**Product**
A cable-electric loader for underground mines. It digs blasted ore, carries it along the drift and tips it into an ore pass.

**Who needs it and why**
- Hard-rock mines that want no exhaust gas and no stops for charging.
- Drivers reverse as far as they go forwards, over wet, broken rock, in air up to 30 °C.

**Work**
- Payload 25 t, bucket 10 m³ heaped.
- At least 450 kN of breakout force at the bucket's lip.
- Tips to 40° or more at the ore pass.
- 14 km/h on the level; climbs a ramp of 1 in 7 loaded.
- All four wheels stay on the ground with one of them on a 300 mm step.
- Two ten-hour shifts a day, on short and long hauls.

**Supply**
- The mine's sockets give 1,000 V, three-phase, 50 Hz. The drive is rated at 315 kW.
- It must work up to 280 m from its socket.

**Room and mass**
- At most 16.5 m long, 4.5 m wide and 3.7 m high when it travels.
- Turns within an outside radius of 11 m.
- Operating mass 77.5 t.

**Safety**
- Rollover protection to ISO 3471, access and escape to ISO 2867.
- An emergency stop must also brake the machine.

**Making and price**
- Ten a year.
- A premium product: a day's standstill costs the mine more than a better part.
- The maker is a heavy-plate fabricator that buys in drive and hydraulic units. Its cutting table takes plates up to 4 m long, and its mill takes heavy bar only in lengths of about 300 mm.

# The design

**What the ramp and the pile ask**

Loaded, the machine weighs at least 102.5 t. On 1 in 7, with 3% rolling resistance, that asks 102.5 × 9.81 × (0.141 + 0.03) = 172 kN at the tyres. The pile asks more: the bucket has to be driven in before it can curl. The third load case is the curl itself, 450 kN at a lip that lies almost three metres ahead of its pin.

**Turning in the drift**

I put the axles 5,100 mm apart, with the bucket ahead of one and the cable reel behind the other. With wheels that steer at one end only, a 42° lock would still sweep more than 12 m, because everything beyond the steered axle swings wide. A hinge midway between the axles, also with 42° each way, puts the turning centre 2,550 / tan 21° = 6.64 m from the centreline. The outer bucket corner then runs at about 9.8 m. So the frame is in two halves.

The hinge has two bought spherical bearings, 1,350 mm apart in height. Two cylinders of 160 mm bore and 90 mm rod work across it. At 22 MPa one pushes with 442 kN while the other pulls with 302 kN. On a lever of 0.55 m that gives 410 kN·m straight ahead, falling to about 315 at full lock.

The front axle is bolted to its frame. The rear one hangs in a cradle on two trunnions and rocks 8° each way, until the saddles meet the main plates. The trunnions are hollow, and the rear cardan shaft runs through the front one.

**Drive**

The cable brings a fixed 50 Hz. A motor in each wheel would need one ratio for both digging and travel, and a ratio short enough for digging would top out near 4 km/h. I use one 315 kW motor, a torque converter, a four-speed gearbox and two planetary axles of 30:1, all bought. The motor's 2,005 N·m become 11.2 kN·m behind first gear and 24.7 at converter stall. At a tyre radius of 1.19 m that is 283 kN and 623 kN before losses.

The motor also turns two 250 cm³ pumps, geared up to 1,800 rpm. Each is limited to 800 N·m, so that both together take 302 kW. The price is that the boom slows above 18 MPa.

**Filling and tipping the bucket**

One cylinder of 320 mm bore works a rocker at the boom's knee, and a link joins the rocker to the bucket. With the bucket flat on the floor, the levers pass on 0.26 of the cylinder's force to the lip. I could have let the cylinder pull to curl, without the reversing rocker. At 28 MPa the rod side gives 1.69 MN, or, on the same levers, about 437 kN at the lip, which is too little. Pushing gives 2.25 MN and about 580 kN.

Two lift cylinders of 250 mm bore give 2.75 MN together. Their lever is 1.41 m at the floor and 0.56 m at the top, so the worst place is the top, with 1.54 MN·m. The payload there asks 25,000 × 9.81 × 3.48 = 0.85 MN·m, and I estimate another 0.5 for bucket, boom and linkage.

Each boom arm is a closed box, 330 mm wide, with side plates of 50 and strips of 20. The arms are 4.8 m long, so their side plates have a butt weld near the foot. A 350 mm tube runs through both inner plates to the outer ones. The bucket's shell is of 450 HB wear steel with an 80 mm lip. Its bevelled edge is welded up from lengths of 190 to 280 mm, to suit the mill.

**Plate, bosses and pins**

Ten a year pays for no casting patterns, so the structure is S355 plate, and S690QL in the boom's arms, which are preheated and welded with a filler of the same strength. Up to 25 mm it is laser-cut, from 30 to 50 plasma-cut, and from 60 up flame-cut. Bends with large radii are rolled. Pivot bosses are turned from hollow bar, welded in with 2 mm of stock, then bored in line and faced, because welding pulls them out of line. Pivot pins are 42CrMo4, turned, induction hardened and ground. The knee and link bushes carry more than 80 MPa and are hardened steel; the boom's bushes and the cradle's are bronze.

**The cable**

A drum with flanges of 1,960 mm doesn't fit upright in the 1,720 mm between the tail's underside and its deck, so it lies flat. Ten layers of eight turns at a mean radius of 650 mm hold about 327 m of 60 mm cable. Three dead turns stay on the drum, which leaves about 320 m.

A carriage moves one cable width a turn and lays the cable. Its rollers lead the cable out as far as square to either side. An orbital motor turns the drum through gears of 24 and 64 teeth, with 5.2 kN·m at its peak. A full drum asks 3.5 to accelerate and 1.2 to pull the cable.

Heat is the hard part. Under ten layers, a steady 110 A puts the middle of the pack an estimated 135 K above the core. From 30 °C air to an 80 °C limit I have 50 K, so a full drum bears 110 × √(50/135), less than 70 A, for good. A relay works out that temperature from the current, a probe and the layers left. It cuts the power first, and then stops the machine.

**Cabin, hoses and wires**

The cabin stands on the left behind the hinge, with the oil tank opposite. Its seat swivels 180° and has pedals at both ends. At full lock toward the cabin the front wheel blocks the door, so there is an escape lid in the roof. An M48 bolt goes through each cabin mount. In a rollover one pulls with about 950 kN, which is 645 MPa on its 1,473 mm²; class 10.9 yields at 940.

The big hoses cross the hinge in free bows, and the leads cross on its axis, where turning hardly pulls them. The stop buttons open the contactor and every solenoid supply, and springs then apply the wet brakes.

**Assembly and service**

The frames are welded, bored and painted first. The rear one takes cradle, axle, gearbox and motor, then the front frame is pinned on. Reel, electrics and cabin follow, then boom, rocker and bucket, and last wheels and covers. The drum lifts out through the deck once its cover and bridge are off. A bar locks the hinge for service, to ISO 10570.

**Check against the brief**

- Payload 25 t: met by lift force, with about 1.35 of the 1.54 MN·m used at the top, the worst place. Bucket about 10 m³ heaped: to be confirmed by filling.
- Breakout: missed. The cylinder gives about 580 kN at 28 MPa, but the lip lies 5 m ahead of the front axle, and the rear wheels lift at about 410.
- Tipping: met from a pin height of about 2.5 m up, with 47° at full height. At 2.1 m it is only 37°, so a high kerb is no problem but a low roof is: with the pin at 2.5 m and the bucket still curled, the rocker's top reaches about 4.35 m. The buyer has yet to say how much height there is over the ore pass; if it is less, the rocker and its linkage must be made lower.
- Speed: met, 16.2 km/h in top gear, which loaded asks about 143 of the 315 kW before losses. Ramp: met, 283 kN before losses; even at the higher mass below it asks about 180.
- 300 mm step: met, 8° across a 2,820 mm track is 392 mm.
- Reach: met, about 320 m.
- Size: met, 14.8 m long with the bucket flat, 4.0 m wide, and 3.32 m high over the roof's grab handle. Turning: met, about 9.8 m.
- Supply and drive: met, 1,000 V and 315 kW.
- Operating mass: missed. My sum of the pieces is about 82.6 t without oil.
- Two shifts: missed on short and middling hauls. The drum bears a mean of 110 A for good only with four layers or fewer on it, which means some 230 m of cable out. A cold, full drum lasts an estimated 12 hours; after that the spare cable must be laid out on the floor.
- Air up to 30 °C: not shown for the hydraulic and transmission oil. A heat balance over the hardest cycle must settle whether their two 90 kW coolers are big enough.
- Rollover, access and escape: to be tested. Emergency stop: met in the circuit, with the braking distance to be tested.
- Price: not costed.

The boom is the place I'd put strain gauges first. I estimate 263 MPa at rated breakout, and 304 with a corner load and thrust together. S355 yields at 335 in this thickness, a margin of 1.10 where daily digging asks 1.5, and deeper arms would add mass where the rear wheels can least bear it. So the arms' plates and strips are S690QL, which yields at 690 and gives 2.27. Steering a loaded machine at a standstill also needs a test.

The model that follows has the arms in S690QL, but none of the changes below yet, and can't be released before all four points are settled:

1. Work out the fatigue of the boom's welds, which a stronger steel doesn't help. If they can't bear 263 MPa at every hard dig, the arms must be deeper after all.
2. Bring the bucket closer to the axle, which costs tipping height. Breakout needs 450 × 5 / 5.1 = 441 kN, or 45 t, on the rear wheels. With the boom down I estimate 41 t for the front half, centred 3.0 m ahead of the hinge, and 41.5 t for the rear half, 2.95 m behind it. That leaves (41.5 × 5.5 − 41 × 0.45) / 5.1 = 41 t on the rear wheels. The tank's oil adds less than 1 t, and 280 m of cable laid out takes nearly 3 away.
3. Take 5.1 t, plus the oil, out of lightly loaded plate, but not at the tail. Whatever comes off behind the front axle unloads the rear wheels further.
4. Ask the buyer whether the spare cable may lie along the drift's wall from the first shift on, so that only four layers wind up: they hold 32 × 2π × 0.47 = 94 m, of which the three dead turns leave 87. I put their limit at only 113 A, so a heat run must confirm that they bear the 110.

design.py (build123d, millimetres) builds the pieces and their assembly, and ends with product, the parts list, where each made piece names the folder of its shop programs. Its other words: bodies: what moves as one, the first standing still; joins: how the copies of a body hold; joints: a tree, each at 0 in the pose drawn; stops: copies that meet at the end of a range; loops: pins that close a linkage; couples: gears, screws, belts and cables; rolls: how it runs on the floor; cables: drawn only; order: each copy with the way it comes from, and how far; show: about six seconds of the product at work; along: threaded on before the wire is fixed; digs: goes into the ground; yearly: how many are made in a year; spec: the ratings, loads, sizes and flows of such a product; drives: what moves each axis; tools: tool points with their payload. Part 1 of 7:

FILE: design.py
"""Cable-electric underground loader, 25 t in a bucket of 10 m3 heaped, with its boom raised.

x runs to the tail, z up, the cabin stands at -y, and the origin lies on the floor under the steering hinge.
Plates are drawn about their middle plane, from the datum of the weldment that they belong to.
"""

import re
from math import acos, asin, atan2, cos, degrees, hypot, radians, sin, tan

from build123d import *


SIDES, HANDS = (-1, 1), ("left", "right")
X, Y, Z = Vector(1, 0, 0), Vector(0, 1, 0), Vector(0, 0, 1)


# ---------------------------------------------------------------- sketch and placing helpers


def eye(x, y, radius):
    """A round end of an outline, given by its centre."""
    return x, y, radius, "centre"


def tangents(circles, closed):
    """Lines from each circle to the next; one with a positive radius stays on their left."""
    lines = []
    for (a, ra), (b, rb) in zip(circles, circles[1:] + circles[:1] * closed):
        way = atan2((b - a).Y, (b - a).X) - asin((rb - ra) / (b - a).length)
        right = Vector(sin(way), -cos(way))
        lines.append((a + right * ra, b + right * rb))
    return lines


def straights(points, closed=False):
    """The straight stretches of a line through corners (x, y), rounded corners (x, y, radius) and, anticlockwise, eyes."""
    circles = [(Vector(p[0], p[1]), p[2] if len(p) == 4 else 0) for p in points]
    ways = [(b - a).normalized() for a, b in tangents(circles, closed)]
    for k, p in enumerate(points):
        if len(p) == 3:
            back, on = -ways[k - 1], ways[k]
            centre = circles[k][0] + (back + on).normalized() * (p[2] / sin(radians(back.get_angle(on)) / 2))
            circles[k] = centre, p[2] if on.cross(back).Z > 0 else -p[2]
    return tangents(circles, closed)


def joined(lines, shift=0, closed=False):
    """Edges along these stretches, shifted to their left, with tangent arcs between them."""
    lines = [(a + (left := Z.cross(b - a).normalized() * shift), b + left) for a, b in lines]
    edges = []
    for k, (a, b) in enumerate(lines):
        edges.append(Edge.make_line(a, b))
        onward = lines[(k + 1) % len(lines)][0]
        if (closed or k + 1 < len(lines)) and (onward - b).length > 1e-4:
            edges.append(Edge.make_tangent_arc(b, (b - a).normalized(), onward))
    return edges


def outline(points):
    return Face(Wire(joined(straights(points, closed=True), closed=True)))


def band(lines, near, far):
    """The section of a bent sheet that lies between near and far to the left of these stretches."""
    one, other = joined(lines, near), joined(lines, far)
    return Face(Wire([*one, Edge.make_line(one[-1] @ 1, other[-1] @ 1), *other, Edge.make_line(other[0] @ 0, one[0] @ 0)]))


def stretch(lines, start, end):
    """A part of a run of stretches: 1.5 is half way along the second."""
    def spot(f):
        a, b = lines[int(f) % len(lines)]
        return a + (b - a) * (f % 1)

    whole = [list(lines[k % len(lines)]) for k in range(int(start), int(end) + 1)]
    whole[0][0], whole[-1][1] = spot(start), spot(end)
    return whole


def toward(a, b, distance):
    f = distance / hypot(b[0] - a[0], b[1] - a[1])
    return a[0] + (b[0] - a[0]) * f, a[1] + (b[1] - a[1]) * f


def mirrored(points):
    """A half outline and its image in the second coordinate."""
    return [*points, *((p[0], -p[1], *p[2:]) for p in reversed(points) if p[1])]


def cut_holes(diameter, spots):
    with Locations(*spots):
        Circle(diameter / 2, mode=Mode.SUBTRACT)


def cut_seats(diameter, spots):
    """Holes for bosses in heavy plate."""
    corners = polar(2 * (diameter + WELD_GAP), 3, 90)
    with Locations(*spots):
        add(Face(Wire.make_circle((diameter + BOSS_GAP) / 2)) & outline(corners), mode=Mode.SUBTRACT)


def cut_window(x0, y0, x1, y1, radius):
    add(outline([(x0, y0, radius), (x1, y0, radius), (x1, y1, radius), (x0, y1, radius)]), mode=Mode.SUBTRACT)


def block(x0, x1, y0, y1, z0, z1, mode=Mode.ADD):
    with Locations(((x0 + x1) / 2, (y0 + y1) / 2, (z0 + z1) / 2)):
        Box(abs(x1 - x0), abs(y1 - y0), abs(z1 - z0), mode=mode)


def rod(start, way, diameter, length, mode=Mode.ADD):
    with Locations(facing(start, way)):
        Cylinder(diameter / 2, length, align=(Align.CENTER, Align.CENTER, Align.MIN), mode=mode)


def bore(spots, way, diameter, depth):
    with Locations(*(facing(spot, way) for spot in spots)):
        Cylinder(diameter / 2, depth, align=(Align.CENTER, Align.CENTER, Align.MIN), mode=Mode.SUBTRACT)


def facing(at, way):
    """A place whose z axis points that way."""
    return Location(Plane(at, x_dir=Y if abs(way.X) > 0.99 else X - way * way.X, z_dir=way))


def polar(circle, count, start=0):
    return [(circle / 2 * cos(a := radians(start + 360 * k / count)), circle / 2 * sin(a)) for k in range(count)]


def grid(xs, ys):
    return [(x, y) for x in xs for y in ys]


def spread(place, spots, lift=0):
    return [place * Pos(x, y, lift) for x, y in spots]


def beside(place, point, y, way=1):
    """Left and right seats on a cross axis through a point of the side view; way 1 faces outward."""
    return [place * facing((point[0], s * y, point[1]), Y * (s * way)) for s in SIDES]


def spot_of(place, point, y=0):
    return (place * Pos(point[0], y, point[1])).position


def aimed(start, end):
    """A place at start whose x axis points to end, in the side view."""
    return Pos(start) * Rot(0, -degrees(atan2((end - start).Z, (end - start).X)), 0)


def wall(a, b, z):
    """The middle of an upright wall from a to b, with x along it, y up and z outward."""
    along = Vector(b[0] - a[0], b[1] - a[1])
    return Location(Plane(((a[0] + b[0]) / 2, (a[1] + b[1]) / 2, z), x_dir=along, z_dir=along.cross(Z)))


FRAME, FLIPPED = Location(), Rot(180, 0, 0)
FAR = 2500  # far enough for a piece to be clear of the rest

# ---------------------------------------------------------------- main sizes

AXLE_X = 2550  # each axle from the steering hinge
TYRE_R, TYRE_W, TYRE_Y, TREAD_LUGS = 1190, 1000, 1410, 24
AXLE_Z = TYRE_R
STEER_RANGE, ROCK_RANGE, BOOM_RANGE = 42, 8, 72
BOOM_PIVOT, BOOM_LENGTH, BOOM_ANGLE = (-820, 2420), 4360, 45.5
BUCKET_ANGLE = 50
KNEE, LIFT_POINT, BOOM_NOSE = (-2820, 645), (-1745, 285), (-BOOM_LENGTH, 0)  # on the boom
LINK_POINT = (295, 740)  # on the bucket
ROCKER_TOP = (0, 1120)
ROCKER_LOW, LINK_LENGTH = (-120, -1340), 1000
LIFT_BASE, TILT_BASE = (-900, 740), (-1180, 1740)  # the bucket tips 47 degrees once its pin is 2.5 m up
STEER_FRONT, STEER_REAR = (-200, 560), (1600, 480)  # in plan
HINGE_ZS = LOWER_HINGE, UPPER_HINGE = 750, 2100

BOOM = Pos(BOOM_PIVOT[0], 0, BOOM_PIVOT[1]) * Rot(0, BOOM_ANGLE, 0)
BUCKET = Pos(spot_of(BOOM, BOOM_NOSE)) * Rot(0, BUCKET_ANGLE, 0)
REACH = spot_of(BUCKET, LINK_POINT) - spot_of(BOOM, KNEE)
ROCKER_SWING = acos((REACH.length**2 + hypot(*ROCKER_LOW) ** 2 - LINK_LENGTH**2) / (2 * REACH.length * hypot(*ROCKER_LOW)))
ROCKER = Pos(spot_of(BOOM, KNEE)) * Rot(0, degrees(atan2(*ROCKER_LOW[::-1]) - atan2(REACH.Z, REACH.X) - ROCKER_SWING), 0)
LINK = aimed(spot_of(ROCKER, ROCKER_LOW), spot_of(BUCKET, LINK_POINT))

# Bolts are of class 10.9, and go in with thread locker.
# Clearance holes, and heads (across flats, height) to ISO 4017
CLEAR = {8: 9, 10: 11, 12: 13.5, 16: 17.5, 20: 22, 24: 25}
HEADS = {8: (13, 5.3), 10: (16, 6.4), 12: (18, 7.5), 16: (24, 10), 20: (30, 12.5), 24: (36, 15), 48: (75, 30)}
PITCH = {3: 0.5, 4: 0.7, 8: 1.25, 10: 1.5, 12: 1.75, 16: 2, 20: 2.5, 24: 3, 48: 5}
WELD_GAP = 0.3  # a laser-cut hole is this much wider than what is welded into it
BOSS_GAP = 3  # and one that the torch cuts in heavy plate this much, but for three flats that are dressed to take the boss

# Pivots. Bosses are welded in with stock in the bore and on the faces, and are then bored in line and faced.
PIN_PLAY, END_PLAY, BUSH_PRESS, BORING_STOCK = 0.3, 1, 0.08, 2  # the play comes off the pin
SEAT_PRESS = 0.04  # of a ground shaft in a bought bearing
BOSS_L, EYE_W, LINK_W, BUSH_WALL, SHOULDER, FLANGE_T, TAP_DEPTH = 104, 128, 160, 15, 10, 25, 28
PROUD, DIRT_SEAL, WIPER_L = 3, (15, 5), 7  # a bush stands out as the thrust face; the seal round it (width, thickness) is squeezed by a fifth
GROOVE = (10, 2)  # for grease, round the middle of a bush: width, depth
PIN_HEAD, PIN_STEP, PIN_BORE, NIPPLE_TAP, OUTLET_D, OUTLET_OVER = 32, 5, 70, 25, 8, 8
FORK_Y = EYE_W / 2 + END_PLAY + BOSS_L  # the outer faces of a fork's bosses
FORK_PLATE_Y, LUG_T = FORK_Y - BOSS_L / 2, 60
# Diameter of the pin, of its boss and flange, the bolt circle, the number of M16 bolts, and the length of boss and bush
MAIN = dict(pin=160, boss=310, flange=290, circle=235, bolts=6, length=BOSS_L, bush=120)
KNEES = dict(pin=220, boss=350, flange=330, circle=275, bolts=6, length=BOSS_L, bush=120)
LINKS = dict(pin=160, boss=270, flange=255, circle=210, bolts=6, length=FORK_Y - END_PLAY - LINK_W / 2, bush=LINK_W)
STEERS = dict(pin=80, boss=190, flange=180, circle=135, bolts=3, length=BOSS_L)
TRUNNIONS = dict(pin=300, boss=410, flange=400, circle=355, bolts=6, length=BOSS_L, bush=112)
HINGE_BEARING, HINGE_SPHERE = (160, 260, 135, 80), 225  # GE 160 FO-2RS to ISO 12240-1: bore, outside, inner and outer ring's width
# Digging lifts the lower bearing with up to 400 kN, against the shoulder over it; with the front wheels jacked up on the bucket,
# 190 kN hang on the cap under it
HOUSING_D, HOUSING_L, HINGE_CAP_T, HINGE_CAP_BOLTS = 360, 110, 15, polar(310, 12)
SPACER_T = (LINK_W + 2 * END_PLAY - HINGE_BEARING[2]) / 2 - 0.1  # faced to the measured gap; the upper bearing has none, and floats

# Boom: two box arms, seen in the boom's own side view
ARM_Y, ARM_W, ARM_T, STRIP_T, STRIP_RECESS = 455, 330, 50, 20, 15
STRIP_W = ARM_W - 2 * ARM_T
ARM_OUT, ARM_IN = ARM_Y + FORK_Y, ARM_Y - FORK_Y  # faces of its bosses
SEAT_OUT, SEAT_IN = ARM_OUT + END_PLAY + BOSS_L, ARM_IN - END_PLAY  # faces of the bosses on frame and bucket
LUG_OUT, LUG_IN = SEAT_OUT - BOSS_L / 2, SEAT_IN - BOSS_L / 2
TILT_SEAT = 246  # the tilt cylinder's bosses are let in, so that the boom passes the pin's head
BOOM_OUTLINE = [
    eye(0, 0, 240), (-750, 590, 1500), (-2000, 1030, 1200), (-2950, 1080, 600), (-3720, 110, 450),
    eye(*BOOM_NOSE, 200), (-3580, -640, 330), (-2470, 190, 300), (-1560, 40, 500),
]
FOOT_SEAM = -750  # butt weld in the side plates, which are longer than the cutting table
# The cross tube passes through the inner plates, and is welded to the outer ones too before the strips close the arms
CROSS_TUBE, CROSS_TUBE_D, CROSS_TUBE_WALL, CROSS_TUBE_L = (-2120, 360), 350, 30, 2 * ARM_Y + STRIP_W
POCKET_END, POCKET_RUN, POCKET_R = 8.5, 75, 180  # over the lift rod's eye: its end along the outline, its lead-in, its radius
KNEE_WEB_AT, KNEE_WEB_L = (-2600, 585), 840
LOCK_POINTS, LOCK_D, LOCK_WALL, LOCK_L = [(-1020, 310), (-430, 215)], 190, 40, 360
PLUG_POINTS, FLUSH_PLUG_L = [(-4000, -130), (-3560, -90)], 16
CHIN_PLUGS, BOOM_PAD, BOOM_PAD_X = [(50, 0), (190, -70), (190, 70)], (280, 200, 60), 330  # along the nose's under side and its back
ROCKER_OUTLINE = [  # between the arms its back is hollowed for the cross tube and the axle
    eye(*ROCKER_TOP, 185), (-400, 0, 800), eye(*ROCKER_LOW, 185), (150, -800, 600), (350, 0, 400), (185, 560, 500)
]
ROCKER_T, ROCKER_Y, ROCKER_HUB_L = 80, 125, 213
LINK_T, LINK_BOSS_D, LINK_EYE = 100, 250, 185

# Pins: length, bore, the nipple's thread, and how far from the head or from the tip grease comes out into a groove
MAIN_PIN = dict(
    size=MAIN, length=2 * SEAT_IN, hollow=0, nipple=24, head=PIN_HEAD + SEAT_OUT - ARM_OUT + MAIN["bush"] / 2,
    tip=2 * SEAT_IN - SEAT_OUT + ARM_IN + MAIN["bush"] / 2
)
KNEE_PIN = dict(size=KNEES, length=ARM_OUT - SEAT_IN + KNEES["bush"] + 16, hollow=PIN_BORE, nipple=10, tip=16 + KNEES["bush"] / 2)
LINK_PIN = dict(size=LINKS, length=2 * FORK_Y + 4, hollow=0, nipple=24, tip=FORK_Y + 4)
CENTRE_PIN = dict(LINK_PIN, play=0.03)  # g6 in the hinge's bearings
CENTRE_FORK = dict(LINKS, pin=LINKS["pin"] + 0.2)  # as the pin has the bearing's size, its bosses are bored over
STEERING_PIN = dict(size=STEERS, length=2 * FORK_Y + 4, hollow=0, nipple=24, head=PIN_HEAD + FORK_Y)
TRUNNION = dict(size=TRUNNIONS, length=BOSS_L + END_PLAY + EYE_W, hollow=240, nipple=10, tip=EYE_W - TRUNNIONS["bush"] / 2)  # round the shaft
TILT_PIN = dict(size=MAIN, length=2 * TILT_SEAT + 4, hollow=PIN_BORE)  # the tilt cylinder's eyes have nipples of their own
ROCKER_PIN = dict(size=LINKS, length=2 * FORK_Y + 4, hollow=PIN_BORE)

# Bucket, seen in its own side view with the floor level
BUCKET_W, SHELL_W, SHELL_T, SIDE_T, CUTTER_T = 4000, 3840, 25, 40, 25
LIP_Z, LIP_T, LIP_BACK, LIP_CORNER, LIP_TIP, LIP_EAR = -500, 80, -1700, -2420, -2830, 1620
LIP_EDGE_W, LIP_LAND, LIP_BEVEL = 140, 6, 30
EDGE_SEGMENTS = 6  # to each side of the point; the cutting edge is welded up from lengths that the mill takes
SHELL = [(LIP_BACK, -470), (-560, -470, 380), (-100, 330, 500), (-150, 840, 400), (-570, 1385)]
RIBS, RIB_PITCH, RIB_W, RIB_T = 9, 430, 160, 25
SIDE_EDGE = [(-770, 1460, 60), (-1140, 550, 500), (-2100, -300), (-2230, LIP_Z + LIP_T)]
TOP_BEAM, TOP_BEAM_WALL = 200, 12
HEEL_FOOT, HEEL_TOP, HEEL_T, HEEL_WEB_T = -1100, 0.72, 20, 40  # an inner plate closes the heel to a torsion box
LUG_TOE = -800  # the lugs run round the heel to here, between the ribs
BUCKET_LUG_YS = (LUG_OUT, LUG_IN + 12)  # the rocker's pin passes between the inner ones

# Front frame
FRONT_WALL_X, WALL_T, FRONT_FLOOR_Z, FLOOR_T = -500, 40, 540, 30
TOWER_IN, NOSE_T = LUG_OUT - LUG_T / 2, 40
NOSE_IN = TOWER_IN + LUG_T
NOSE_OUT = NOSE_IN + NOSE_T
NOSE_EDGE = [(-1680, 2740), (-1950, 2740, 400), (-2820, 2220, 300), (-2930, 1950, 300), (-2930, 1480)]
REST_X = -2860  # the lowered boom lies on two rests here
NOSE_BAND_W, NOSE_BAND_T = 60, 20
NOSE_BAND_Y = NOSE_OUT - NOSE_BAND_W / 2
FRONT_GUARD = [(-1215, 1000), (-1215, 1620, 300), (-1340, 1940, 300), (-2080, 2570, 150), (-2360, 2570)]
GUARD_T, RUBBER_T, GUARD_OUT, BODY_OUT, EDGE_W = 15, 12, 1760, 1900, 240
EDGE_BOLTS, GUARD_BOLTS = (0.3, 0.8, 1.5, 2.2, 2.8, 3.6), (0.12, 0.5, 0.9, 2.35, 2.65, 2.95)  # along the guard's stretches
RUBBER_WASHER = (37, 13, 3)  # ISO 7093: outside, bore, thickness
FLAP_BOTTOM, FLAP_BOLT_Z, FLAP_BOLT_YS = 520, 1050, (850, 1200, 1550)
MAST_X, MAST_T, LAMP_ZS = -1800, 20, (2860, 3040)
PAD_TOP, PAD_T, PAD_L = 230, 60, 680  # the axle's pad above its centre; the frame's pad on it
# The floor rises between the nose plates to both pads, and takes the front wheels' side force; a slot clears the axle's nose
FLOOR_KNEE, FLOOR_END = (-1260, FRONT_FLOOR_Z, 280), (PAD_L / 2 - AXLE_X, AXLE_Z + PAD_TOP + 5)
TOWER_FRONT, FLOOR_SLOT_X, FLOOR_SLOT_Y, FLOOR_SLOT_R = -1700, -1720, 260, 100
AXLE_BOLTS = grid((-270, 270), (500, 570, 640, 710))
HOSE_HOLES = [(-760, 1330), (-690, 1800)]  # in the inner towers
MAIN_VALVE_BOLTS, MAIN_VALVE_PORTS = grid((-130, 130), (1500, 1850)), {100: [(100, 1610)], 70: [(-100, 1695), (100, 1770)]}
WALL_PORTS = [(-350, 1700), (350, 1700)]  # for leads and the brake hose
SHAFT_BEARING_BOLTS = [(y, AXLE_Z + z) for y, z in grid((-140, 140), (-140, 140))]
# Two webs join the lower hinge's plates to one beam, as far as the tongue's sweep allows; 400 kN stress it with 120 MPa
STEERING_PLATE_T, FORK_GAP, FORK_WEB_END = 80, 2 * FORK_PLATE_Y - LUG_T, -150
STOP_Z, STOP_T, STOP_FACE = 1050, 100, 100  # at full lock a block meets the front edge of a main plate
LOCK_FRONT, LOCK_REAR, LOCK_Z = (-390, -470), (290, -470), 1385  # pins of the frame lock (ISO 10570), which is drawn stowed
LOCK_BAR_T, LOCK_EYE, LOCK_LUG_T, LOCK_PIN_D = 50, 80, 30, 60

# Rear frame
MAIN_IN, MAIN_T, BELLY_Z, DECK_Z, DECK_T = 680, 40, 570, 2400, 20
MAIN_OUT = MAIN_IN + MAIN_T
MAIN_FRONT, MAIN_SEAM, MAIN_END = 100, 3840, 4750
BULKHEAD_X, CRADLE_X, ARCH_X = 400, 670, 400
LOWER_TONGUE_T, UPPER_TONGUE_T = 150, 100  # the lower one carries all the weight between the frames
HINGE_FLOOR_X, HINGE_FLOOR_T, KEEL_Y, KEEL_T, KEEL_TOP = 820, 50, 120, 60, 840  # they carry the lower hinge's load
ARCH_Z = AXLE_Z + (PAD_TOP + PAD_T) / cos(radians(ROCK_RANGE)) + MAIN_OUT * tan(radians(ROCK_RANGE))  # stops the rocking axle
SADDLE_IN, GUSSET_L, GUSSET_H, GUSSET_TOE = 440, 280, 210, 20  # the cradle's saddles and the gussets under them
TRUNNION_X = CRADLE_X + EYE_W / 2 + END_PLAY + BOSS_L  # faces of the frame's bosses, from the axle
REAR_GUARD = [(MAIN_SEAM, 680), (MAIN_SEAM, 1850, 300), (3600, 2350, 150), (2900, 2690, 150), (2170, 2690, 150), (1530, 2400)]
TAIL_Y, TAIL_T, TAIL_BOTTOM, SLOT_BOTTOM, SLOT_TOP, SLOT_X, TAIL_X = 1800, 20, 680, 960, 1560, 5400, 6915
TAIL_WRAP = [(TAIL_X, 0), (TAIL_X, 950, 200), (5750, TAIL_Y, 200), (SLOT_X, TAIL_Y)]
DECK_LIP, MID_DECK = 20, SLOT_TOP + DECK_T
TAIL_PLAN = [(TAIL_X + DECK_LIP, 960, 220), (5757, TAIL_Y + DECK_LIP, 220), (SLOT_X, TAIL_Y + DECK_LIP)]
STRIP_XS, STRIP_Z, STRIP_NOTCH = (3870, 5190), 1120, (4790, 4900)  # the rubbing strip parts at a tie-down opening
HATCH = (4000, 1610, 5120, 2270)  # opening in the tail's side
HATCH_BOLTS = [*grid((HATCH[0] - 20, HATCH[2] + 20), (1650, 1940, 2230))]
REEL_OPENING = [(4770, 0), (4770, 700, 100), (5270, 1200, 100), (6160, 1200, 100), (6790, 640, 100), (6790, 0)]
COVER_T, RAIL_W, COVER_Y = 10, 60, 650
COVER_XS = (MAIN_FRONT + 280, 1700, 3200, 4690)  # seams of the centre covers
COVER_BOLT_XS = [[a + 80, (a + b) / 2, b - 80] for a, b in zip(COVER_XS, COVER_XS[1:])]
REEL_COVER_BOLTS = [(4735, 300), (5000, 980), (5715, 1235), (6500, 945), (6825, 300)]
HOOD_XS, HOOD_Y, HOOD_Z, HOOD_T = (470, 1300), 450, 2690, 8
HANDRAIL_XS, HANDRAIL_Y, HANDRAIL = (4910, 5430), -1690, dict(span=330, height=480, radius=120, d=42.4, wall=3.2)
BOTTLE_AT, BOTTLE_BOLTS = (4270, -1560), grid((-260, 260), (-150, 150))
TANK_T, CORNER_R = 15, 140
SIDE_PLAN = [(170, 900), (-150, 1270), (170, BODY_OUT)]  # the front of cabin and tank: the front wheel swings up to it
TANK_WRAP = [
    (1300, MAIN_OUT), (1300, BODY_OUT, CORNER_R), (*SIDE_PLAN[2], CORNER_R), (*SIDE_PLAN[1], CORNER_R), (200, 870, CORNER_R),
    (200, MAIN_OUT)
]
TANK_FLOOR_ZS, TANK_HATCH, BREATHER_AT = (1400, 950), (750, 1750), (900, 1400)
TANK_HATCH_D, TANK_OPENING, TANK_BOLTS, TANK_RING_T, TANK_SEAL_T = 420, 320, polar(370, 8), 30, 18  # the seal is squeezed by a sixth
FILLER_AT, FILLER_D, DRAIN_AT, DRAIN_PIPE = (600, 1150), 100, (1100, 1650), dict(d=42.4, wall=4, length=500)
SIGHT_GLASSES, SIGHT_D, LEVEL_SWITCH = [(1050, 2050), (1050, 2200)], 60, (1060, 1950)  # low and full; the alarm is above the suction
BAFFLE_X, BAFFLE_END, BAFFLE_TOP, DUCT, DUCT_ZS = 950, 1550, 2100, (220, 160), (1550, 2380)  # the return goes down under the oil
BASE_WRAP = [
    (200, -MAIN_OUT), (200, -900, CORNER_R), (-70, -1290, CORNER_R), (200, -1880, CORNER_R), (1280, -1880, CORNER_R), (1280, -MAIN_OUT)
]
BASE_TOP, BASE_T, BASE_HOLES = 1130, 50, ((140, 940, 35), (870, 650, 60))  # behind the ladder, and in the side: along, height, diameter
# A web in line with the bulkhead and a floor close the base to a box, which carries the cabin's rollover load into the frame
BASE_WEB_T, BASE_FLOOR_T, BASE_FLOOR_END, NUT_HOLE_D = 30, 25, -1500, 190
LADDER = wall(BASE_WRAP[2], BASE_WRAP[3], 0) * Pos(-70, 0, 0)
LADDER_W, LADDER_D, LADDER_T, LADDER_FOOT, RUNG_ZS = 300, 110, 20, 300, (400, 690, 980)
STATION_XS, STATION_ZS = (1650, 2020), (1850, 2150)  # bolts for valves, filter and accumulators
PORT_HOLES, PORT_D, PORT_BLOCK, PORT_RISE = [(1200, 1625), (1200, 1790), (700, 2250)], 80, 130, 60  # suction and return
BELLY_BOLTS = grid((480, 1080, 1680), (-MAIN_IN - MAIN_T / 2, MAIN_IN + MAIN_T / 2))

# Drive line
GEARBOX_X, GEARBOX_FLANGE, LAY_RISE, INPUT_RISE, GEARBOX_FOOT = 910, 480, 430, 760, 260
GEARS = dict(input=100, lay=230, pinion=125, output=305)  # pitch radii of first gear; the other gears are left out
GEARBOX_BOLTS = grid((-180, 180), (-490, 490))
DRIVE_Z, MOTOR_X, MOTOR_H = AXLE_Z + INPUT_RISE, 3250, 355
MOTOR_BOLTS = grid((464 - 210, 464 - 210 + 630), (-305, 305))  # IEC 355 L feet, tapped to order
CONVERTER_L, PUMP_FACE, PUMP_Y, PUMP_BOLTS = 620, 520, 390, grid((-81, 81), (-81, 81))  # SAE D pads
LIMITER_Z, LIMITER_D, LIMITER_RISE = 200, 44, 180  # on a pump
SUMP_PORT, CHARGE_PORT, SHIFT_PORT = (380, 65, -260), (-PUMP_FACE, 150, -230), (220, -100, INPUT_RISE + 320)  # transmission oil
BELL_BOLTS, SPIGOT_D, SPIGOT_L = polar(740, 8, 22.5), 680, 6  # IEC 60072 flange FF740, with holes of 24
PINION_FLANGE, CARDAN_D, CARDAN_T, CARDAN_BOLTS, YOKE_L = 600, 220, 25, polar(160, 4, 45), 110
CARDAN_SLIP, SPLINE_GRIP = 15, 90  # the straight shafts slide this far each way
CROSS_X = GEARBOX_X - GEARBOX_FLANGE - YOKE_L  # the hinge cardan's crosses lie this far to each side of the hinge
CROWN_R, BEVEL_R, SUN_R, ANNULUS_R = 300, 60, 40, 200
WHEEL_FACE, WHEEL_DISC_T, WHEEL_BOLTS = 1480, 40, polar(700, 32)

# Cable reel
REEL_X, REEL_R, REEL_CORE_R, REEL_T, REEL_ZS, WELL_R = 5770, 980, 350, 12, (986, 1478), 1000
STUB_D, STUB_BORE, STUB_ROOT, STUB_TIP = 120, 80, 214, 150
MODULE, REEL_TEETH, PINION_TEETH, GEAR_W, GEAR_Z = 6, 64, 24, 60, 1500
REEL_MOTOR_Y, BRIDGE_T = MODULE * (REEL_TEETH + PINION_TEETH) / 2, 25
BRIDGE_TOP = MID_DECK + BRIDGE_T
REEL_BEARING_BOLTS, BRIDGE_BOLTS = grid((-105, 105), (-105, 105)), grid((-150, 150), (-1080, 1080))
REEL_MOTOR_BOLTS, STAY_BOLTS = grid((-78, 78), (REEL_MOTOR_Y - 78, REEL_MOTOR_Y + 78)), [(-60, -380), (60, -380)]
PINION_WASHER, ROTOR_SCREW_Z, ROTOR_BORE_TOP = (76, CLEAR[12], 5), 125, 400  # the rotor's terminals lie at the top of its bore
CABLE_D, CABLE_LAYERS, CABLE_TURNS = 60, 10, 8
# The first turn runs on into the core, through a long notch and over a shoe that bends it on five diameters. A cleat grips its sheath,
# and its single cores go up through the stub. Angles count anticlockwise from x; seam and shoe begin at ENTRY_START
ENTRY_START, ENTRY_NOTCH, ENTRY_H, SHOE_R, SHOE_ANGLE, SEAM_ANGLE = 180, 100, 66, 280, 130, 0.5
CLEAT_R, CLEAT_ANGLE, CLEAT_SIZE, CLEAT_BOLTS = 265, -49, (110, 80, 75), [(-43, 0), (43, 0)]
HAND_HOLE_D, HAND_HOLE_CIRCLE = 160, 510
# The cable leaves through a carriage that a cylinder moves up and down by one cable for each turn of the drum.
# Two bows of upright rollers lead it as far as square to either side, on a radius of 7.5 diameters. Two level rollers lie where
# the bows end, so that the cable drops off a roller whichever way it leaves; their cheeks keep above and below its level
GUIDE_AT, GUIDE_TURN, GUIDE_T, ROLLER_D, ROLLER_GAP = (6630, 790), 4, 10, 89, 66
BOW_R, BOW_ANGLES, BOW_L, MOUTH_L, ROLLER_ROUND = 420, range(-15, 91, 15), 80, 1000, 10
MOUTH_X, GUIDE_EDGE = BOW_R + CABLE_D / 2, BOW_R - 15
BOW_SPOTS = [
    ((BOW_R - ROLLER_D / 2) * sin(a), s * (ROLLER_GAP / 2 + BOW_R - (BOW_R - ROLLER_D / 2) * cos(a)))
    for a in map(radians, BOW_ANGLES) for s in SIDES
]
MOUTH_Z = (ROLLER_GAP + ROLLER_D) / 2
GUIDE = Pos(*GUIDE_AT, REEL_ZS[0] + REEL_T / 2 + GUIDE_TURN * CABLE_D + ROLLER_GAP / 2)
GUIDE_POSTS, GUIDE_POST_D, GUIDE_SLEEVE, GUIDE_BUSH = [(130, -205), (130, 205)], 50, (80, 160), (55, 60)  # outside, length
SPOOL_SPOT, SPOOL_BOLTS, SPOOL_STROKE = (30, -175), [(-55, 0), (55, 0)], (CABLE_TURNS - 1) * CABLE_D
SPOOL_AT = GUIDE_AT[0] + SPOOL_SPOT[0], GUIDE_AT[1] + SPOOL_SPOT[1]
SPOOL_RAM = dict(bore=50, out=65, rod=28, gland=50, piston=40, cap=20)
# A bumper stands out 95 beyond the carriage, under the cable's lowest way, and takes the full pull into the right tail beam
BUMPER_X, BUMPER_HALF, BUMPER_TOP, BUMPER_R, BUMPER_RETURN = 7220, 640, 880, 180, 200
SLANT = wall(TAIL_WRAP[2], TAIL_WRAP[1], 0)  # of the tail, on the right
BUMPER_YS = [GUIDE_AT[1] + s * BUMPER_HALF for s in SIDES]

# Cabin
CAB_FLOOR, CAB_TOP, CAB_T, CAB_PLATE_T, CAB_R = 1310, 3190, 8, 50, 80
CAB_FRONT = [(x, -y) for x, y in SIDE_PLAN]
CAB_IN, CAB_REAR, CAB_LEAN = SIDE_PLAN[0][1], 1290, 350
CAB_SLOPE = degrees(atan2(CAB_LEAN, CAB_TOP - CAB_FLOOR))
CAB_BACK = Location(Plane((CAB_REAR, -(CAB_IN + BODY_OUT) / 2, CAB_FLOOR), x_dir=Y, z_dir=X.rotate(Axis.Y, CAB_SLOPE)))
DOORWAY = wall(CAB_FRONT[1], CAB_FRONT[2], CAB_FLOOR) * Pos(25, 0, 0)
DOORWAY_W, DOOR_ZS, DOOR_LAP = 480, (60, 1830), 25
SEAL_W, SEAL_T, SEAL_GAP = 20, 20, 14.5  # soft foam, squeezed by more than a quarter
DOOR = DOORWAY * Pos(0, 0, SEAL_GAP + CAB_T)  # its outer face
LATCH_GRIP, CAM_T = SEAL_GAP + 2 * CAB_T, 10  # from that face to the inside of the wall
DOOR_RIB, DOOR_RIB_X, DOOR_RIB_ZS = (10, 30), 229, (420, 1790)
HINGE_AT, DOOR_HINGE_ZS, LATCH_AT = (-287, 9), (300, 1000), (190, 270)
WIDE, NARROW, TALL = (580, 420, 90), (250, 390, 110), (420, 650, 90)  # windows: width, height, corner
GASKET_LAP, GASKET_T, WINDOW_Z, BACK_WINDOW_RISE = 25, 5, 2870, 1590
FRAME_LAP, FRAME_T = 12, 5  # the frame that a pane lies on is welded inside the wall, and laps it by this much
WIDE_WINDOWS = [
    Pos(1140, -BODY_OUT, WINDOW_Z) * Rot(90, 0, 0),
    Pos(1140, -CAB_IN, WINDOW_Z) * Rot(-90, 0, 0),
    CAB_BACK * Pos(0, BACK_WINDOW_RISE, 0),
]
NARROW_WINDOWS = [Pos(550, -BODY_OUT, WINDOW_Z) * Rot(90, 0, 0), wall(CAB_FRONT[0], CAB_FRONT[1], WINDOW_Z) * Pos(-20, 0, 0)]
DOOR_WINDOW_Z = 1470
WIPER_AT, WIPER_BOLTS, WIPER_GLAND, WIPER_SWEEP = (-110, 1000), polar(100, 2, 60), 16, 28  # on the door, under its window
WIPER_ARM, WIPER_RISE, BLADE_X, BLADE_Y, BLADE_L = (14, 6), 44, -55, 470, 450  # parked along the window's edge
POST, POST_WALL, POST_X = 80, 8, 290  # rollover posts
ROOF_HATCH = (330, -1760, 1230, -1040)
ROOF_BOLTS = grid((290, 780, 1270), (-1795, -1005))
LID_AT, LID_L, LID_FRAME, LID_HINGE_YS = (780, -1400), 660, (640, 780), (-220, 220)  # escape lid, as wide as the doorway (ISO 2867)
LID_SEAT = Pos(*LID_AT, CAB_TOP + 2 * DECK_T + CAB_T) * Rot(0, 0, 90)
LID = LID_SEAT * Pos(0, 0, SEAL_GAP + CAB_T)  # its outer face
SILL_ZS, SILL_BOLT_Z, SILL_BOLT_PITCH = (BASE_TOP + 15, CAB_FLOOR - 5), CAB_FLOOR - CAB_PLATE_T / 2, 130
# A bolt goes right through each mount: in a rollover (700 kN sideways, ISO 3471) it pulls with 950 kN on the washer under the base
MOUNTS, MOUNT_H = grid((530, 1130), (-1770, -1030)), CAB_FLOOR - CAB_PLATE_T - BASE_TOP
MOUNT_D, MOUNT_NECK, MOUNT_SLEEVE, MOUNT_BORE, REBOUND_H, SNUBBER_T = 170, 100, 75, 52, 45, 30
MOUNT_BOLT, MOUNT_NUT_H, MOUNT_WASHER, FLOOR_HOLE = (48, 360), 38, (92, 52, 8), 62
PLINTH_XS, PLINTH_W, PLINTH_H, PLINTH_T = (35, 1280), 400, 290, 10  # it brings the driver's eyes to the middle of the windows
SEAT_AT, SEAT_RANGE, SEAT_BOLTS = (655, -1400), 180, grid((-150, 150), (-150, 150))
PEDAL_REACH, PEDAL_Y, PEDAL_BOLTS = 485, 100, [(-110, 0), (110, 0)]  # a pair for each way that the seat faces
SEAT = Pos(*SEAT_AT, CAB_FLOOR + PLINTH_H)
PEDALS = [SEAT * Rot(0, 0, turn) * Pos(-PEDAL_REACH, s * PEDAL_Y, 0) for turn in (0, SEAT_RANGE) for s in SIDES]
# The door's switch hangs from the roof, clear of the wall; as the door shuts, a steel flag on it comes under the switch's face
DOOR_SWITCH_X, DOOR_SWITCH_IN, DOOR_SWITCH_L, DOOR_SWITCH_GAP, FLAG_W = 150, 65, 55, 5, 50
DOOR_SWITCH = Pos((DOORWAY * Pos(DOOR_SWITCH_X, 0, -DOOR_SWITCH_IN)).position + Z * (CAB_TOP - CAB_FLOOR)) * FLIPPED
AIR_UNIT, AIR_UNIT_SIZE, AIR_D = (620, 1780), (600, 640, 150), 160  # outside the inner wall
AIR_PORTS, AIR_UNIT_BOLTS = [(-130, 190), (130, -170)], grid((-260, 260), (-280, 280))
DISPLAY_AT, CAB_STOP_AT, CAB_PORT = (560, 2480), (800, 2480), (700, 2250)  # on the inner wall
CAMERA_AT = (-455, 1450)  # on the cabin's back
GRAB = dict(span=300, height=75, radius=50, d=25, wall=2.5)

# Switch cabinet and what stands on the tail's deck
CABINET_BACK, CABINET_T = 1330, 8
DEVICES = dict(breaker=(4990, 1940), contactor=(4730, 1940), starter=(4440, 1940), charger=(4160, 2120))
DEVICE_BOLT = dict(
    breaker=[(0, -190), (0, 190)], contactor=[(0, -170), (0, 170)], starter=[(0, -240), (0, 240)], charger=[(0, -110), (0, 110)]
)
PHASES, TERMINAL_SET, TERMINAL_Z = (-50, 0, 50), 22, 100
CORE_PORT_D, LOOM_PORT_D, END_PORT = 30, 130, (-1430, 2225)
CABINET_PORTS = {CORE_PORT_D: [(DEVICES["starter"][0] + x, 1625) for x in PHASES], PORT_D: [(4860, 2235)], LOOM_PORT_D: [(4150, 1660)]}
REBATE_W, REBATE_T, REBATE_DEPTH, CABINET_SEAL_T = 15, 12, 7, 10  # the foam in the door's rebate is squeezed by 30 per cent
HANDLE_BOLTS, RESET_AT = [(-45, 0), (45, 0)], (DEVICES["breaker"][0], DEVICES["breaker"][1] - 170)
# The transformer stands in the cabinet's rear end, bolted from under the deck; its fuses stand in front of the breaker
TRANSFORMER_AT, TRANSFORMER_FOOT, TRANSFORMER_BOLTS = (5265, -1545), (220, 380, 18), grid((-85, 85), (-65, 65))
TAP_FUSES_AT, TAP_FUSES, TAP_FUSE_BOLTS = (DEVICES["breaker"][0], -1620), (150, 110, 110), [(-90, 0), (90, 0)]
MONITOR_AT, MONITOR_BOLTS, FEED_ZS = (5190, 2215), [(-60, 0), (60, 0)], (2260, 2230, 2200)  # the three incoming cores pass through it
# The battery isolator sits in the tail's right side beside the stop button, in reach from the floor
ISOLATOR_AT, ISOLATOR_D, ISOLATOR_L, ISOLATOR_BOLTS, BATTERY_PORT = (4655, 1420), 76, 90, [(-55, 0), (55, 0)], (4635, 875)
BATTERIES, BATTERY_BOLTS = [(4150, 1075), (4400, 1075)], [(0, -280), (0, 280)]
FUSE_BOX_AT, FUSE_BOX_BOLTS, FUSE_BOX_H, STUD_L = (3965, 1075), [(0, -140), (0, 140)], 200, 25
BATTERY_HATCH = (3890, 755, 4540, 1400)  # opening in the top deck
BATTERY_HATCH_BOLTS = grid((BATTERY_HATCH[0] - 30, BATTERY_HATCH[2] + 30), (BATTERY_HATCH[1] + 60, BATTERY_HATCH[3] - 60))
COOLER_AT, COOLER_BOLTS, COOLER_PORTS = (4560, 1600), grid((-480, 480), (130,)), [(-490, -40, 570), (490, -40, 520)]
# The working oil's cooler stands behind the right side, and the transmission's behind a like opening in the slant of the tail
COOLER_BAYS = [FRAME, SLANT * Rot(-90, 0, 0) * Pos(-COOLER_AT[0] - 15, -TAIL_Y, 0)]
COOLERS = [bay * Pos(*COOLER_AT, MID_DECK) for bay in COOLER_BAYS]
MODULE_BOLTS, BOARD, BOARD_T, BOARD_R, BOARD_HOLES = [(-105, 0), (105, 0)], (150, 100), 1.6, 3, grid((-70, 70), (-45, 45))
BOX, BOX_WALL, BOARD_Z, LID_SCREWS = (184, 134, 50), 4, 12, grid((-85, 85), (-60, 60))
FRONT_MODULE, REAR_MODULE = (350, 1400), (4150, 1830)
SIDE_MODULES, RELAY_BOX_AT, RELAY_BOX = [(900, 2080), (1200, 2080)], (590, 2080), (180, 160, 90)  # inside the left main plate
SIDE_BOLTS = [(x + dx, z) for x, z in (*SIDE_MODULES, RELAY_BOX_AT) for dx, _ in MODULE_BOLTS]
TAIL_STOP, TAIL_LAMP = (4420, 1420), (5120, 1420)
DECK_PORTS, DECK_PORT_D = [(TAIL_STOP[0], 1500), (TAIL_LAMP[0] + 200, 1250)], 60
TAIL_STEPS = [(5510, z) for z in (1790, 1990, 2190)]

# Cylinders: bore, outside, rod, pins, eye radius, widths of the eyes, and from the base pin: floor, length of the room; piston, gland
LIFT_RAM = dict(
    bore=250, out=290, rod=140, pins=(160, 160), eye=130, neck=140, widths=(2 * FORK_Y, LINK_W), floor=170, room=1375, piston=90, gland=100
)
TILT_RAM = dict(
    bore=320, out=380, rod=160, pins=(160, 160), eye=150, neck=220, widths=(2 * (TILT_SEAT - BOSS_L - END_PLAY), LINK_W), floor=800, room=830,
    piston=120, gland=160, ports=185, nipples=True
)
STEER_RAM = dict(bore=160, out=190, rod=90, pins=(80, 80), eye=85, neck=165, widths=(EYE_W, EYE_W), floor=200, room=865, piston=80, gland=110)
PORT_X = 140  # a port block's middle, from the barrel's neck
TILT_STROKE = TILT_RAM["room"] - TILT_RAM["piston"]
STEER_IN = 440  # how far a steering rod can go in from straight ahead; the frames meet 14 before either end


# ---------------------------------------------------------------- pivots


def ring_section(outside, inside, length, edge=2):
    """Half the section of a ring from z = 0 down, with lead-in chamfers."""
    ro, ri = outside / 2, inside / 2
    return Plane.XZ * outline([
        (ri + edge, 0), (ri, -edge), (ri, edge - length), (ri + edge, -length),
        (ro - edge, -length), (ro, edge - length), (ro, -edge), (ro - edge, 0),
    ])


def pivot_boss(size, tapped=True):
    """Holds a pin, whose flange is bolted to its face."""
    with BuildPart() as boss:
        revolve(ring_section(size["boss"], size["pin"], size["length"]), Axis.Z)
        if tapped:
            with Locations(*polar(size["circle"], size["bolts"])):
                Hole(16 / 2, TAP_DEPTH)
    return boss.part


def pivot_flange(size):
    with BuildPart() as flange:
        with BuildSketch():
            Circle(size["flange"] / 2)
            cut_holes(size["pin"] - 2 * PIN_STEP + WELD_GAP, [(0, 0)])
            cut_holes(CLEAR[16], polar(size["circle"], size["bolts"]))
        extrude(amount=FLANGE_T)
    return flange.part


def greaseways(pin):
    """The mouth of each greaseway, its way in, and the depth at which it comes out; in a hollow pin it runs in the wall."""
    y = (pin["hollow"] + pin["size"]["pin"]) / 4 if pin["hollow"] else 0
    ends = {"head": (Vector(0, y, PIN_HEAD), -Z), "tip": (Vector(0, y, -pin["length"]), Z)}
    return [(mouth, way, pin[end]) for end, (mouth, way) in ends.items() if end in pin]


def pivot_pin(pin):
    """A hardened pin below z = 0, with a soft head for its flange; its load lies along x."""
    d, length, ri = pin["size"]["pin"], pin["length"], pin["hollow"] / 2
    r, head = (d - pin.get("play", PIN_PLAY)) / 2, d / 2 - PIN_STEP
    with BuildPart() as part:
        with BuildSketch(Plane.XZ):
            add(outline([
                (ri, -length), (r - 3, -length), (r, 6 - length), (r, 0), (head, 0), (head, PIN_HEAD - 1), (head - 1, PIN_HEAD),
                (ri, PIN_HEAD)
            ]))
        revolve(axis=Axis.Z)
        for mouth, way, outlet in greaseways(pin):
            bore([mouth], way, pin["nipple"], NIPPLE_TAP)
            bore([mouth], way, pin["nipple"] - PITCH[pin["nipple"]], outlet + OUTLET_OVER)
            bore([mouth + way * outlet], Y, OUTLET_D, r)
    return part.part


def bush_boss(size, length):
    """A boss whose bush is pressed in from z = 0, down to a shoulder."""
    ro, seat, depth = size["boss"] / 2, size["pin"] / 2 + BUSH_WALL, size["bush"] - PROUD
    with BuildPart() as boss:
        with BuildSketch(Plane.XZ):
            add(outline([
                (seat + 2, 0), (seat, -2), (seat, -depth), (seat - SHOULDER, -depth), (seat - SHOULDER, 2 - length),
                (seat - SHOULDER + 2, -length), (ro - 2, -length), (ro, 2 - length), (ro, -2), (ro - 2, 0),
            ]))
        revolve(axis=Axis.Z)
    return boss.part


def bush(size):
    """Its bore is given as it is once pressed in."""
    with BuildPart() as sleeve:
        revolve(ring_section(size["pin"] + 2 * BUSH_WALL + BUSH_PRESS, size["pin"], size["bush"]), Axis.Z)
        with Locations((0, 0, -size["bush"] / 2)):
            Cylinder(size["pin"] / 2 + GROOVE[1], GROOVE[0], mode=Mode.SUBTRACT)
    return sleeve.part


def dirt_seal(size):
    """Lies round the end of a bush, between the faces of the two bosses."""
    inside = size["pin"] + 2 * BUSH_WALL + 0.5
    return washer(inside + 2 * DIRT_SEAL[0], inside, DIRT_SEAL[1])


def wiper(size):
    """Sits behind a bush in its boss's shoulder, where the pin's tip stands in the open."""
    ro, ri = (size["pin"] + BUSH_PRESS) / 2 + BUSH_WALL - SHOULDER, (size["pin"] - PIN_PLAY) / 2
    with BuildPart() as ring:
        revolve(Plane.XZ * outline([(ro, 0), (ro - 3, 0), (ri, 1 - WIPER_L), (ri, -WIPER_L), (ro, -WIPER_L)]), Axis.Z)
    return ring.part


def make_pivot_seal():
    return dirt_seal(MAIN)


def make_knee_seal():
    return dirt_seal(KNEES)


def make_cradle_seal():
    return dirt_seal(TRUNNIONS)


def make_main_boss():
    return pivot_boss(MAIN)


def make_main_eye():
    return pivot_boss(MAIN, tapped=False)


def make_main_flange():
    return pivot_flange(MAIN)


def make_main_pin():
    return pivot_pin(MAIN_PIN)


def make_tilt_pin():
    return pivot_pin(TILT_PIN)


def make_main_bush_boss():
    return bush_boss(MAIN, MAIN["bush"] - PROUD + SHOULDER)


def make_main_bush():
    return bush(MAIN)


def make_knee_boss():
    return pivot_boss(KNEES)


def make_knee_eye():
    return pivot_boss(KNEES, tapped=False)


def make_knee_bush():
    return bush(KNEES)


def make_knee_flange():
    return pivot_flange(KNEES)


def make_knee_pin():
    return pivot_pin(KNEE_PIN)


def make_link_boss():
    return pivot_boss(LINKS)


def make_link_eye():
    return pivot_boss(LINKS, tapped=False)


def make_centre_boss():
    return pivot_boss(CENTRE_FORK)


def make_centre_eye():
    return pivot_boss(CENTRE_FORK, tapped=False)


def make_link_flange():
    return pivot_flange(LINKS)


def make_link_pin():
    return pivot_pin(LINK_PIN)


def make_rocker_pin():
    return pivot_pin(ROCKER_PIN)


def make_centre_pin():
    return pivot_pin(CENTRE_PIN)


def make_link_bush_boss():
    """Needs no shoulder: the fork's bosses keep its bush in."""
    with BuildPart() as boss:
        revolve(ring_section(LINK_BOSS_D, LINKS["pin"] + 2 * BUSH_WALL, LINK_W - 2 * PROUD), Axis.Z)
    return boss.part


def make_link_bush():
    return bush(LINKS)


def make_steering_boss():
    return pivot_boss(STEERS)


def make_steering_eye():
    return pivot_boss(STEERS, tapped=False)


def make_steering_flange():
    return pivot_flange(STEERS)


def make_steering_pin():
    return pivot_pin(STEERING_PIN)


def make_trunnion_boss():
    return pivot_boss(TRUNNIONS)


def make_trunnion_flange():
    return pivot_flange(TRUNNIONS)


def make_trunnion():
    return pivot_pin(TRUNNION)


def make_cradle_boss():
    return bush_boss(TRUNNIONS, EYE_W - PROUD)


def make_cradle_bush():
    return bush(TRUNNIONS)


def make_hinge_housing():
    """Seat of a GE 160 FO spherical bearing, with a shoulder at -z and a cap at +z; it is welded in shoulder up."""
    ro, seat, half, floor = HOUSING_D / 2, (HINGE_BEARING[1] - BUSH_PRESS) / 2, HOUSING_L / 2, -HINGE_BEARING[3] / 2
    with BuildPart() as housing:
        with BuildSketch(Plane.XZ):
            add(outline([
                (seat + 2, half), (seat, half - 2), (seat, floor), (seat - 10, floor), (seat - 10, 2 - half), (seat - 8, -half),
                (ro - 2, -half), (ro, 2 - half), (ro, half - 2), (ro - 2, half),
            ]))
        revolve(axis=Axis.Z)
        bore([(x, y, half) for x, y in HINGE_CAP_BOLTS], -Z, 16, TAP_DEPTH + 4)
    return housing.part


def make_hinge_cap():
    """Its spigot, on top, stands against the bearing's outer ring; z = 0 is the housing's face."""
    ro, spigot, rise = HOUSING_D / 2 - 5, HINGE_BEARING[1] / 2 - 0.2, (HOUSING_L - HINGE_BEARING[3]) / 2
    ri, back = HINGE_BEARING[1] / 2 - 15, -HINGE_CAP_T
    with BuildPart() as cap:
        with BuildSketch(Plane.XZ):
            add(outline([
                (ri + 1, back), (ro - 1, back), (ro, back + 1), (ro, -1), (ro - 1, 0), (spigot, 0), (spigot, rise - 1), (spigot - 1, rise),
                (ri + 1, rise), (ri, rise - 1), (ri, back + 1),
            ]))
        revolve(axis=Axis.Z)
        bore([(x, y, 0) for x, y in HINGE_CAP_BOLTS], -Z, CLEAR[16], HINGE_CAP_T)
    return cap.part


def make_hinge_spacer():
    with BuildPart() as spacer:
        revolve(ring_section(HINGE_BEARING[0] + 22, HINGE_BEARING[0] + PIN_PLAY, SPACER_T, 0.5), Axis.Z)
    return spacer.part


def make_hinge_bearing_outer():
    with BuildPart() as ring:
        Cylinder(HINGE_BEARING[1] / 2, HINGE_BEARING[3])
        Sphere(HINGE_SPHERE / 2 + 0.1, mode=Mode.SUBTRACT)
    return ring.part


def make_hinge_bearing_inner():
    with BuildPart() as ring:
        Sphere(HINGE_SPHERE / 2)
        Cylinder(HINGE_SPHERE, HINGE_BEARING[2], mode=Mode.INTERSECT)
        Cylinder(HINGE_BEARING[0] / 2, HINGE_BEARING[2], mode=Mode.SUBTRACT)
    return ring.part


def grease_nipple(thread):
    with BuildPart() as nipple:
        with BuildSketch():
            RegularPolygon({10: 5.5, 24: 13.5}[thread], 6, major_radius=False)
        extrude(amount=7)
        rod((0, 0, 0), -Z, thread, 12)
        rod((0, 0, 7), Z, 7, 8)
    return nipple.part


def make_flush_plug():
    """For the arms' inner plates, which the bucket's lugs pass closely."""
    with BuildPart() as plug:
        rod((0, 0, 0), -Z, 24, FLUSH_PLUG_L)
        with BuildSketch():
            RegularPolygon(6, 6, major_radius=False)
        extrude(amount=-FLUSH_PLUG_L / 2, mode=Mode.SUBTRACT)
    return plug.part


def make_bolt(d, length):
    """Hexagon bolt to ISO 4017."""
    flats, height = HEADS[d]
    with BuildPart() as bolt:
        with BuildSketch():
            RegularPolygon(flats / 2, 6, major_radius=False)
        extrude(amount=height)
        rod((0, 0, 0), -Z, d, length)
    return bolt.part

def washer(outside, hole, thickness):
    with BuildPart() as disc:
        with BuildSketch():
            Circle(outside / 2)
            Circle(hole / 2, mode=Mode.SUBTRACT)
        extrude(amount=thickness)
    return disc.part


def make_screw(d, length):
    """Socket cap screw to ISO 4762."""
    head, key = {3: (5.5, 2.5), 4: (7, 3)}[d]
    with BuildPart() as screw:
        rod((0, 0, 0), Z, head, d)
        rod((0, 0, 0), -Z, d, length)
        with BuildSketch(Plane.XY.offset(d)):
            RegularPolygon(key / 2, 6, major_radius=False)
        extrude(amount=-d / 2, mode=Mode.SUBTRACT)
    return screw.part


# ---------------------------------------------------------------- bucket


SPADE_ANGLE = degrees(atan2(LIP_CORNER - LIP_TIP, LIP_EAR))
LIP_SETBACK = LIP_EDGE_W / cos(radians(SPADE_ANGLE))
LIP_FRONT = LIP_CORNER + LIP_SETBACK
SEGMENT_L, EAR_L = hypot(LIP_CORNER - LIP_TIP, LIP_EAR) / EDGE_SEGMENTS, (BUCKET_W / 2 - LIP_EAR) / 2


def make_bucket_lip():
    with BuildPart() as lip:
        with BuildSketch():
            add(outline(mirrored([(LIP_BACK, BUCKET_W / 2), (LIP_FRONT, BUCKET_W / 2), (LIP_FRONT, LIP_EAR), (LIP_TIP + LIP_SETBACK, 0)])))
        extrude(amount=LIP_T)
    return lip.part


def cutting_edge(length, mitre=0):
    """A bevelled length of wear bar along x, with both ends sawn at the same mitre."""
    section = [(0, 0), (LIP_EDGE_W, 0), (LIP_EDGE_W, LIP_T), ((LIP_T - LIP_LAND) / tan(radians(LIP_BEVEL)), LIP_T), (0, LIP_LAND)]
    with BuildPart() as edge:
        extrude(Face(Wire.make_polygon([(y * tan(radians(mitre)), y, z) for y, z in section])), amount=length, dir=X)
    return edge.part


def make_left_cutting_edge():
    return cutting_edge(SEGMENT_L, SPADE_ANGLE)


def make_right_cutting_edge():
    return cutting_edge(SEGMENT_L, -SPADE_ANGLE)


def make_corner_edge():
    return cutting_edge(EAR_L)


def make_bucket_floor():
    with BuildPart() as floor:
        extrude(Plane.XZ * band(stretch(straights(SHELL), 0, 1.5), 0, SHELL_T), amount=SHELL_W / 2, both=True)
    return floor.part


def make_bucket_back():
    lines = straights(SHELL)
    with BuildPart() as back:
        extrude(Plane.XZ * band(stretch(lines, 1.5, 2.5)[:-1] + lines[2:], 0, SHELL_T), amount=SHELL_W / 2, both=True)
    return back.part


def heel_line():
    """The underside of the heel plate, from the inside of the floor to the inside of the back."""
    a, b = straights(SHELL)[1]
    return Vector(HEEL_FOOT, SHELL[0][1] + SHELL_T), a + (b - a) * HEEL_TOP + Z.cross(b - a).normalized() * SHELL_T


def make_heel_plate():
    with BuildPart() as plate:
        extrude(Plane.XZ * band([heel_line()], 0, HEEL_T), amount=SHELL_W / 2, both=True)
    return plate.part


def make_heel_web():
    """Stands in the heel's box, in line with a lug; its ends are snipped, and vent the box."""
    foot, top = heel_line()
    inside = joined(stretch(straights(SHELL), 0, 1.01), SHELL_T)
    corner = inside[0] @ 1 + X * ((SHELL[1][2] - SHELL_T) * tan(radians((inside[0] % 0).get_angle(inside[2] % 0)) / 2))
    foot, top, corner = ((p.X, p.Y) for p in (foot, top, corner))
    with BuildPart() as web:
        with BuildSketch(Plane.XZ):
            add(outline([
                toward(foot, corner, 50), (*corner, SHELL[1][2] - SHELL_T), toward(top, corner, 70), toward(top, foot, 70), toward(foot, top, 50)
            ]))
        extrude(amount=HEEL_WEB_T / 2, both=True)
    return web.part


def make_bucket_rib():
    """A wear strip from the lip round the heel."""
    with BuildPart() as rib:
        extrude(Plane.XZ * band(stretch(straights(SHELL), 0, 1.1), -RIB_T, 0), amount=RIB_W / 2, both=True)
    return rib.part


def make_bucket_side():
    with BuildPart() as side:
        with BuildSketch(Plane.XZ):
            add(outline([
                (LIP_BACK, LIP_Z + LIP_T), (LIP_BACK, -495), (-545, -495, 400), (-70, 325, 500), (-120, 850, 400), (-545, 1400, 60),
                *SIDE_EDGE,
            ]))
        extrude(amount=SIDE_T / 2, both=True)
    return side.part


def make_side_cutter():
    with BuildPart() as cutter:
        with BuildSketch(Plane.XZ):
            add(outline([(-1800, LIP_Z + LIP_T), (-900, 420, 700), (-560, 1404), *SIDE_EDGE]))
        extrude(amount=CUTTER_T / 2, both=True)
    return cutter.part


def make_heel_pad():
    with BuildPart() as pad:
        with BuildSketch(Plane.XZ):
            SlotOverall(460, 110)
        extrude(amount=CUTTER_T / 2, both=True)
    return pad.part


def make_bucket_beam():
    with BuildPart() as beam:
        with BuildSketch(Plane.XZ):
            RectangleRounded(TOP_BEAM, TOP_BEAM, 2 * TOP_BEAM_WALL)
            RectangleRounded(TOP_BEAM - 2 * TOP_BEAM_WALL, TOP_BEAM - 2 * TOP_BEAM_WALL, TOP_BEAM_WALL, mode=Mode.SUBTRACT)
        extrude(amount=SHELL_W / 2, both=True)
    return beam.part
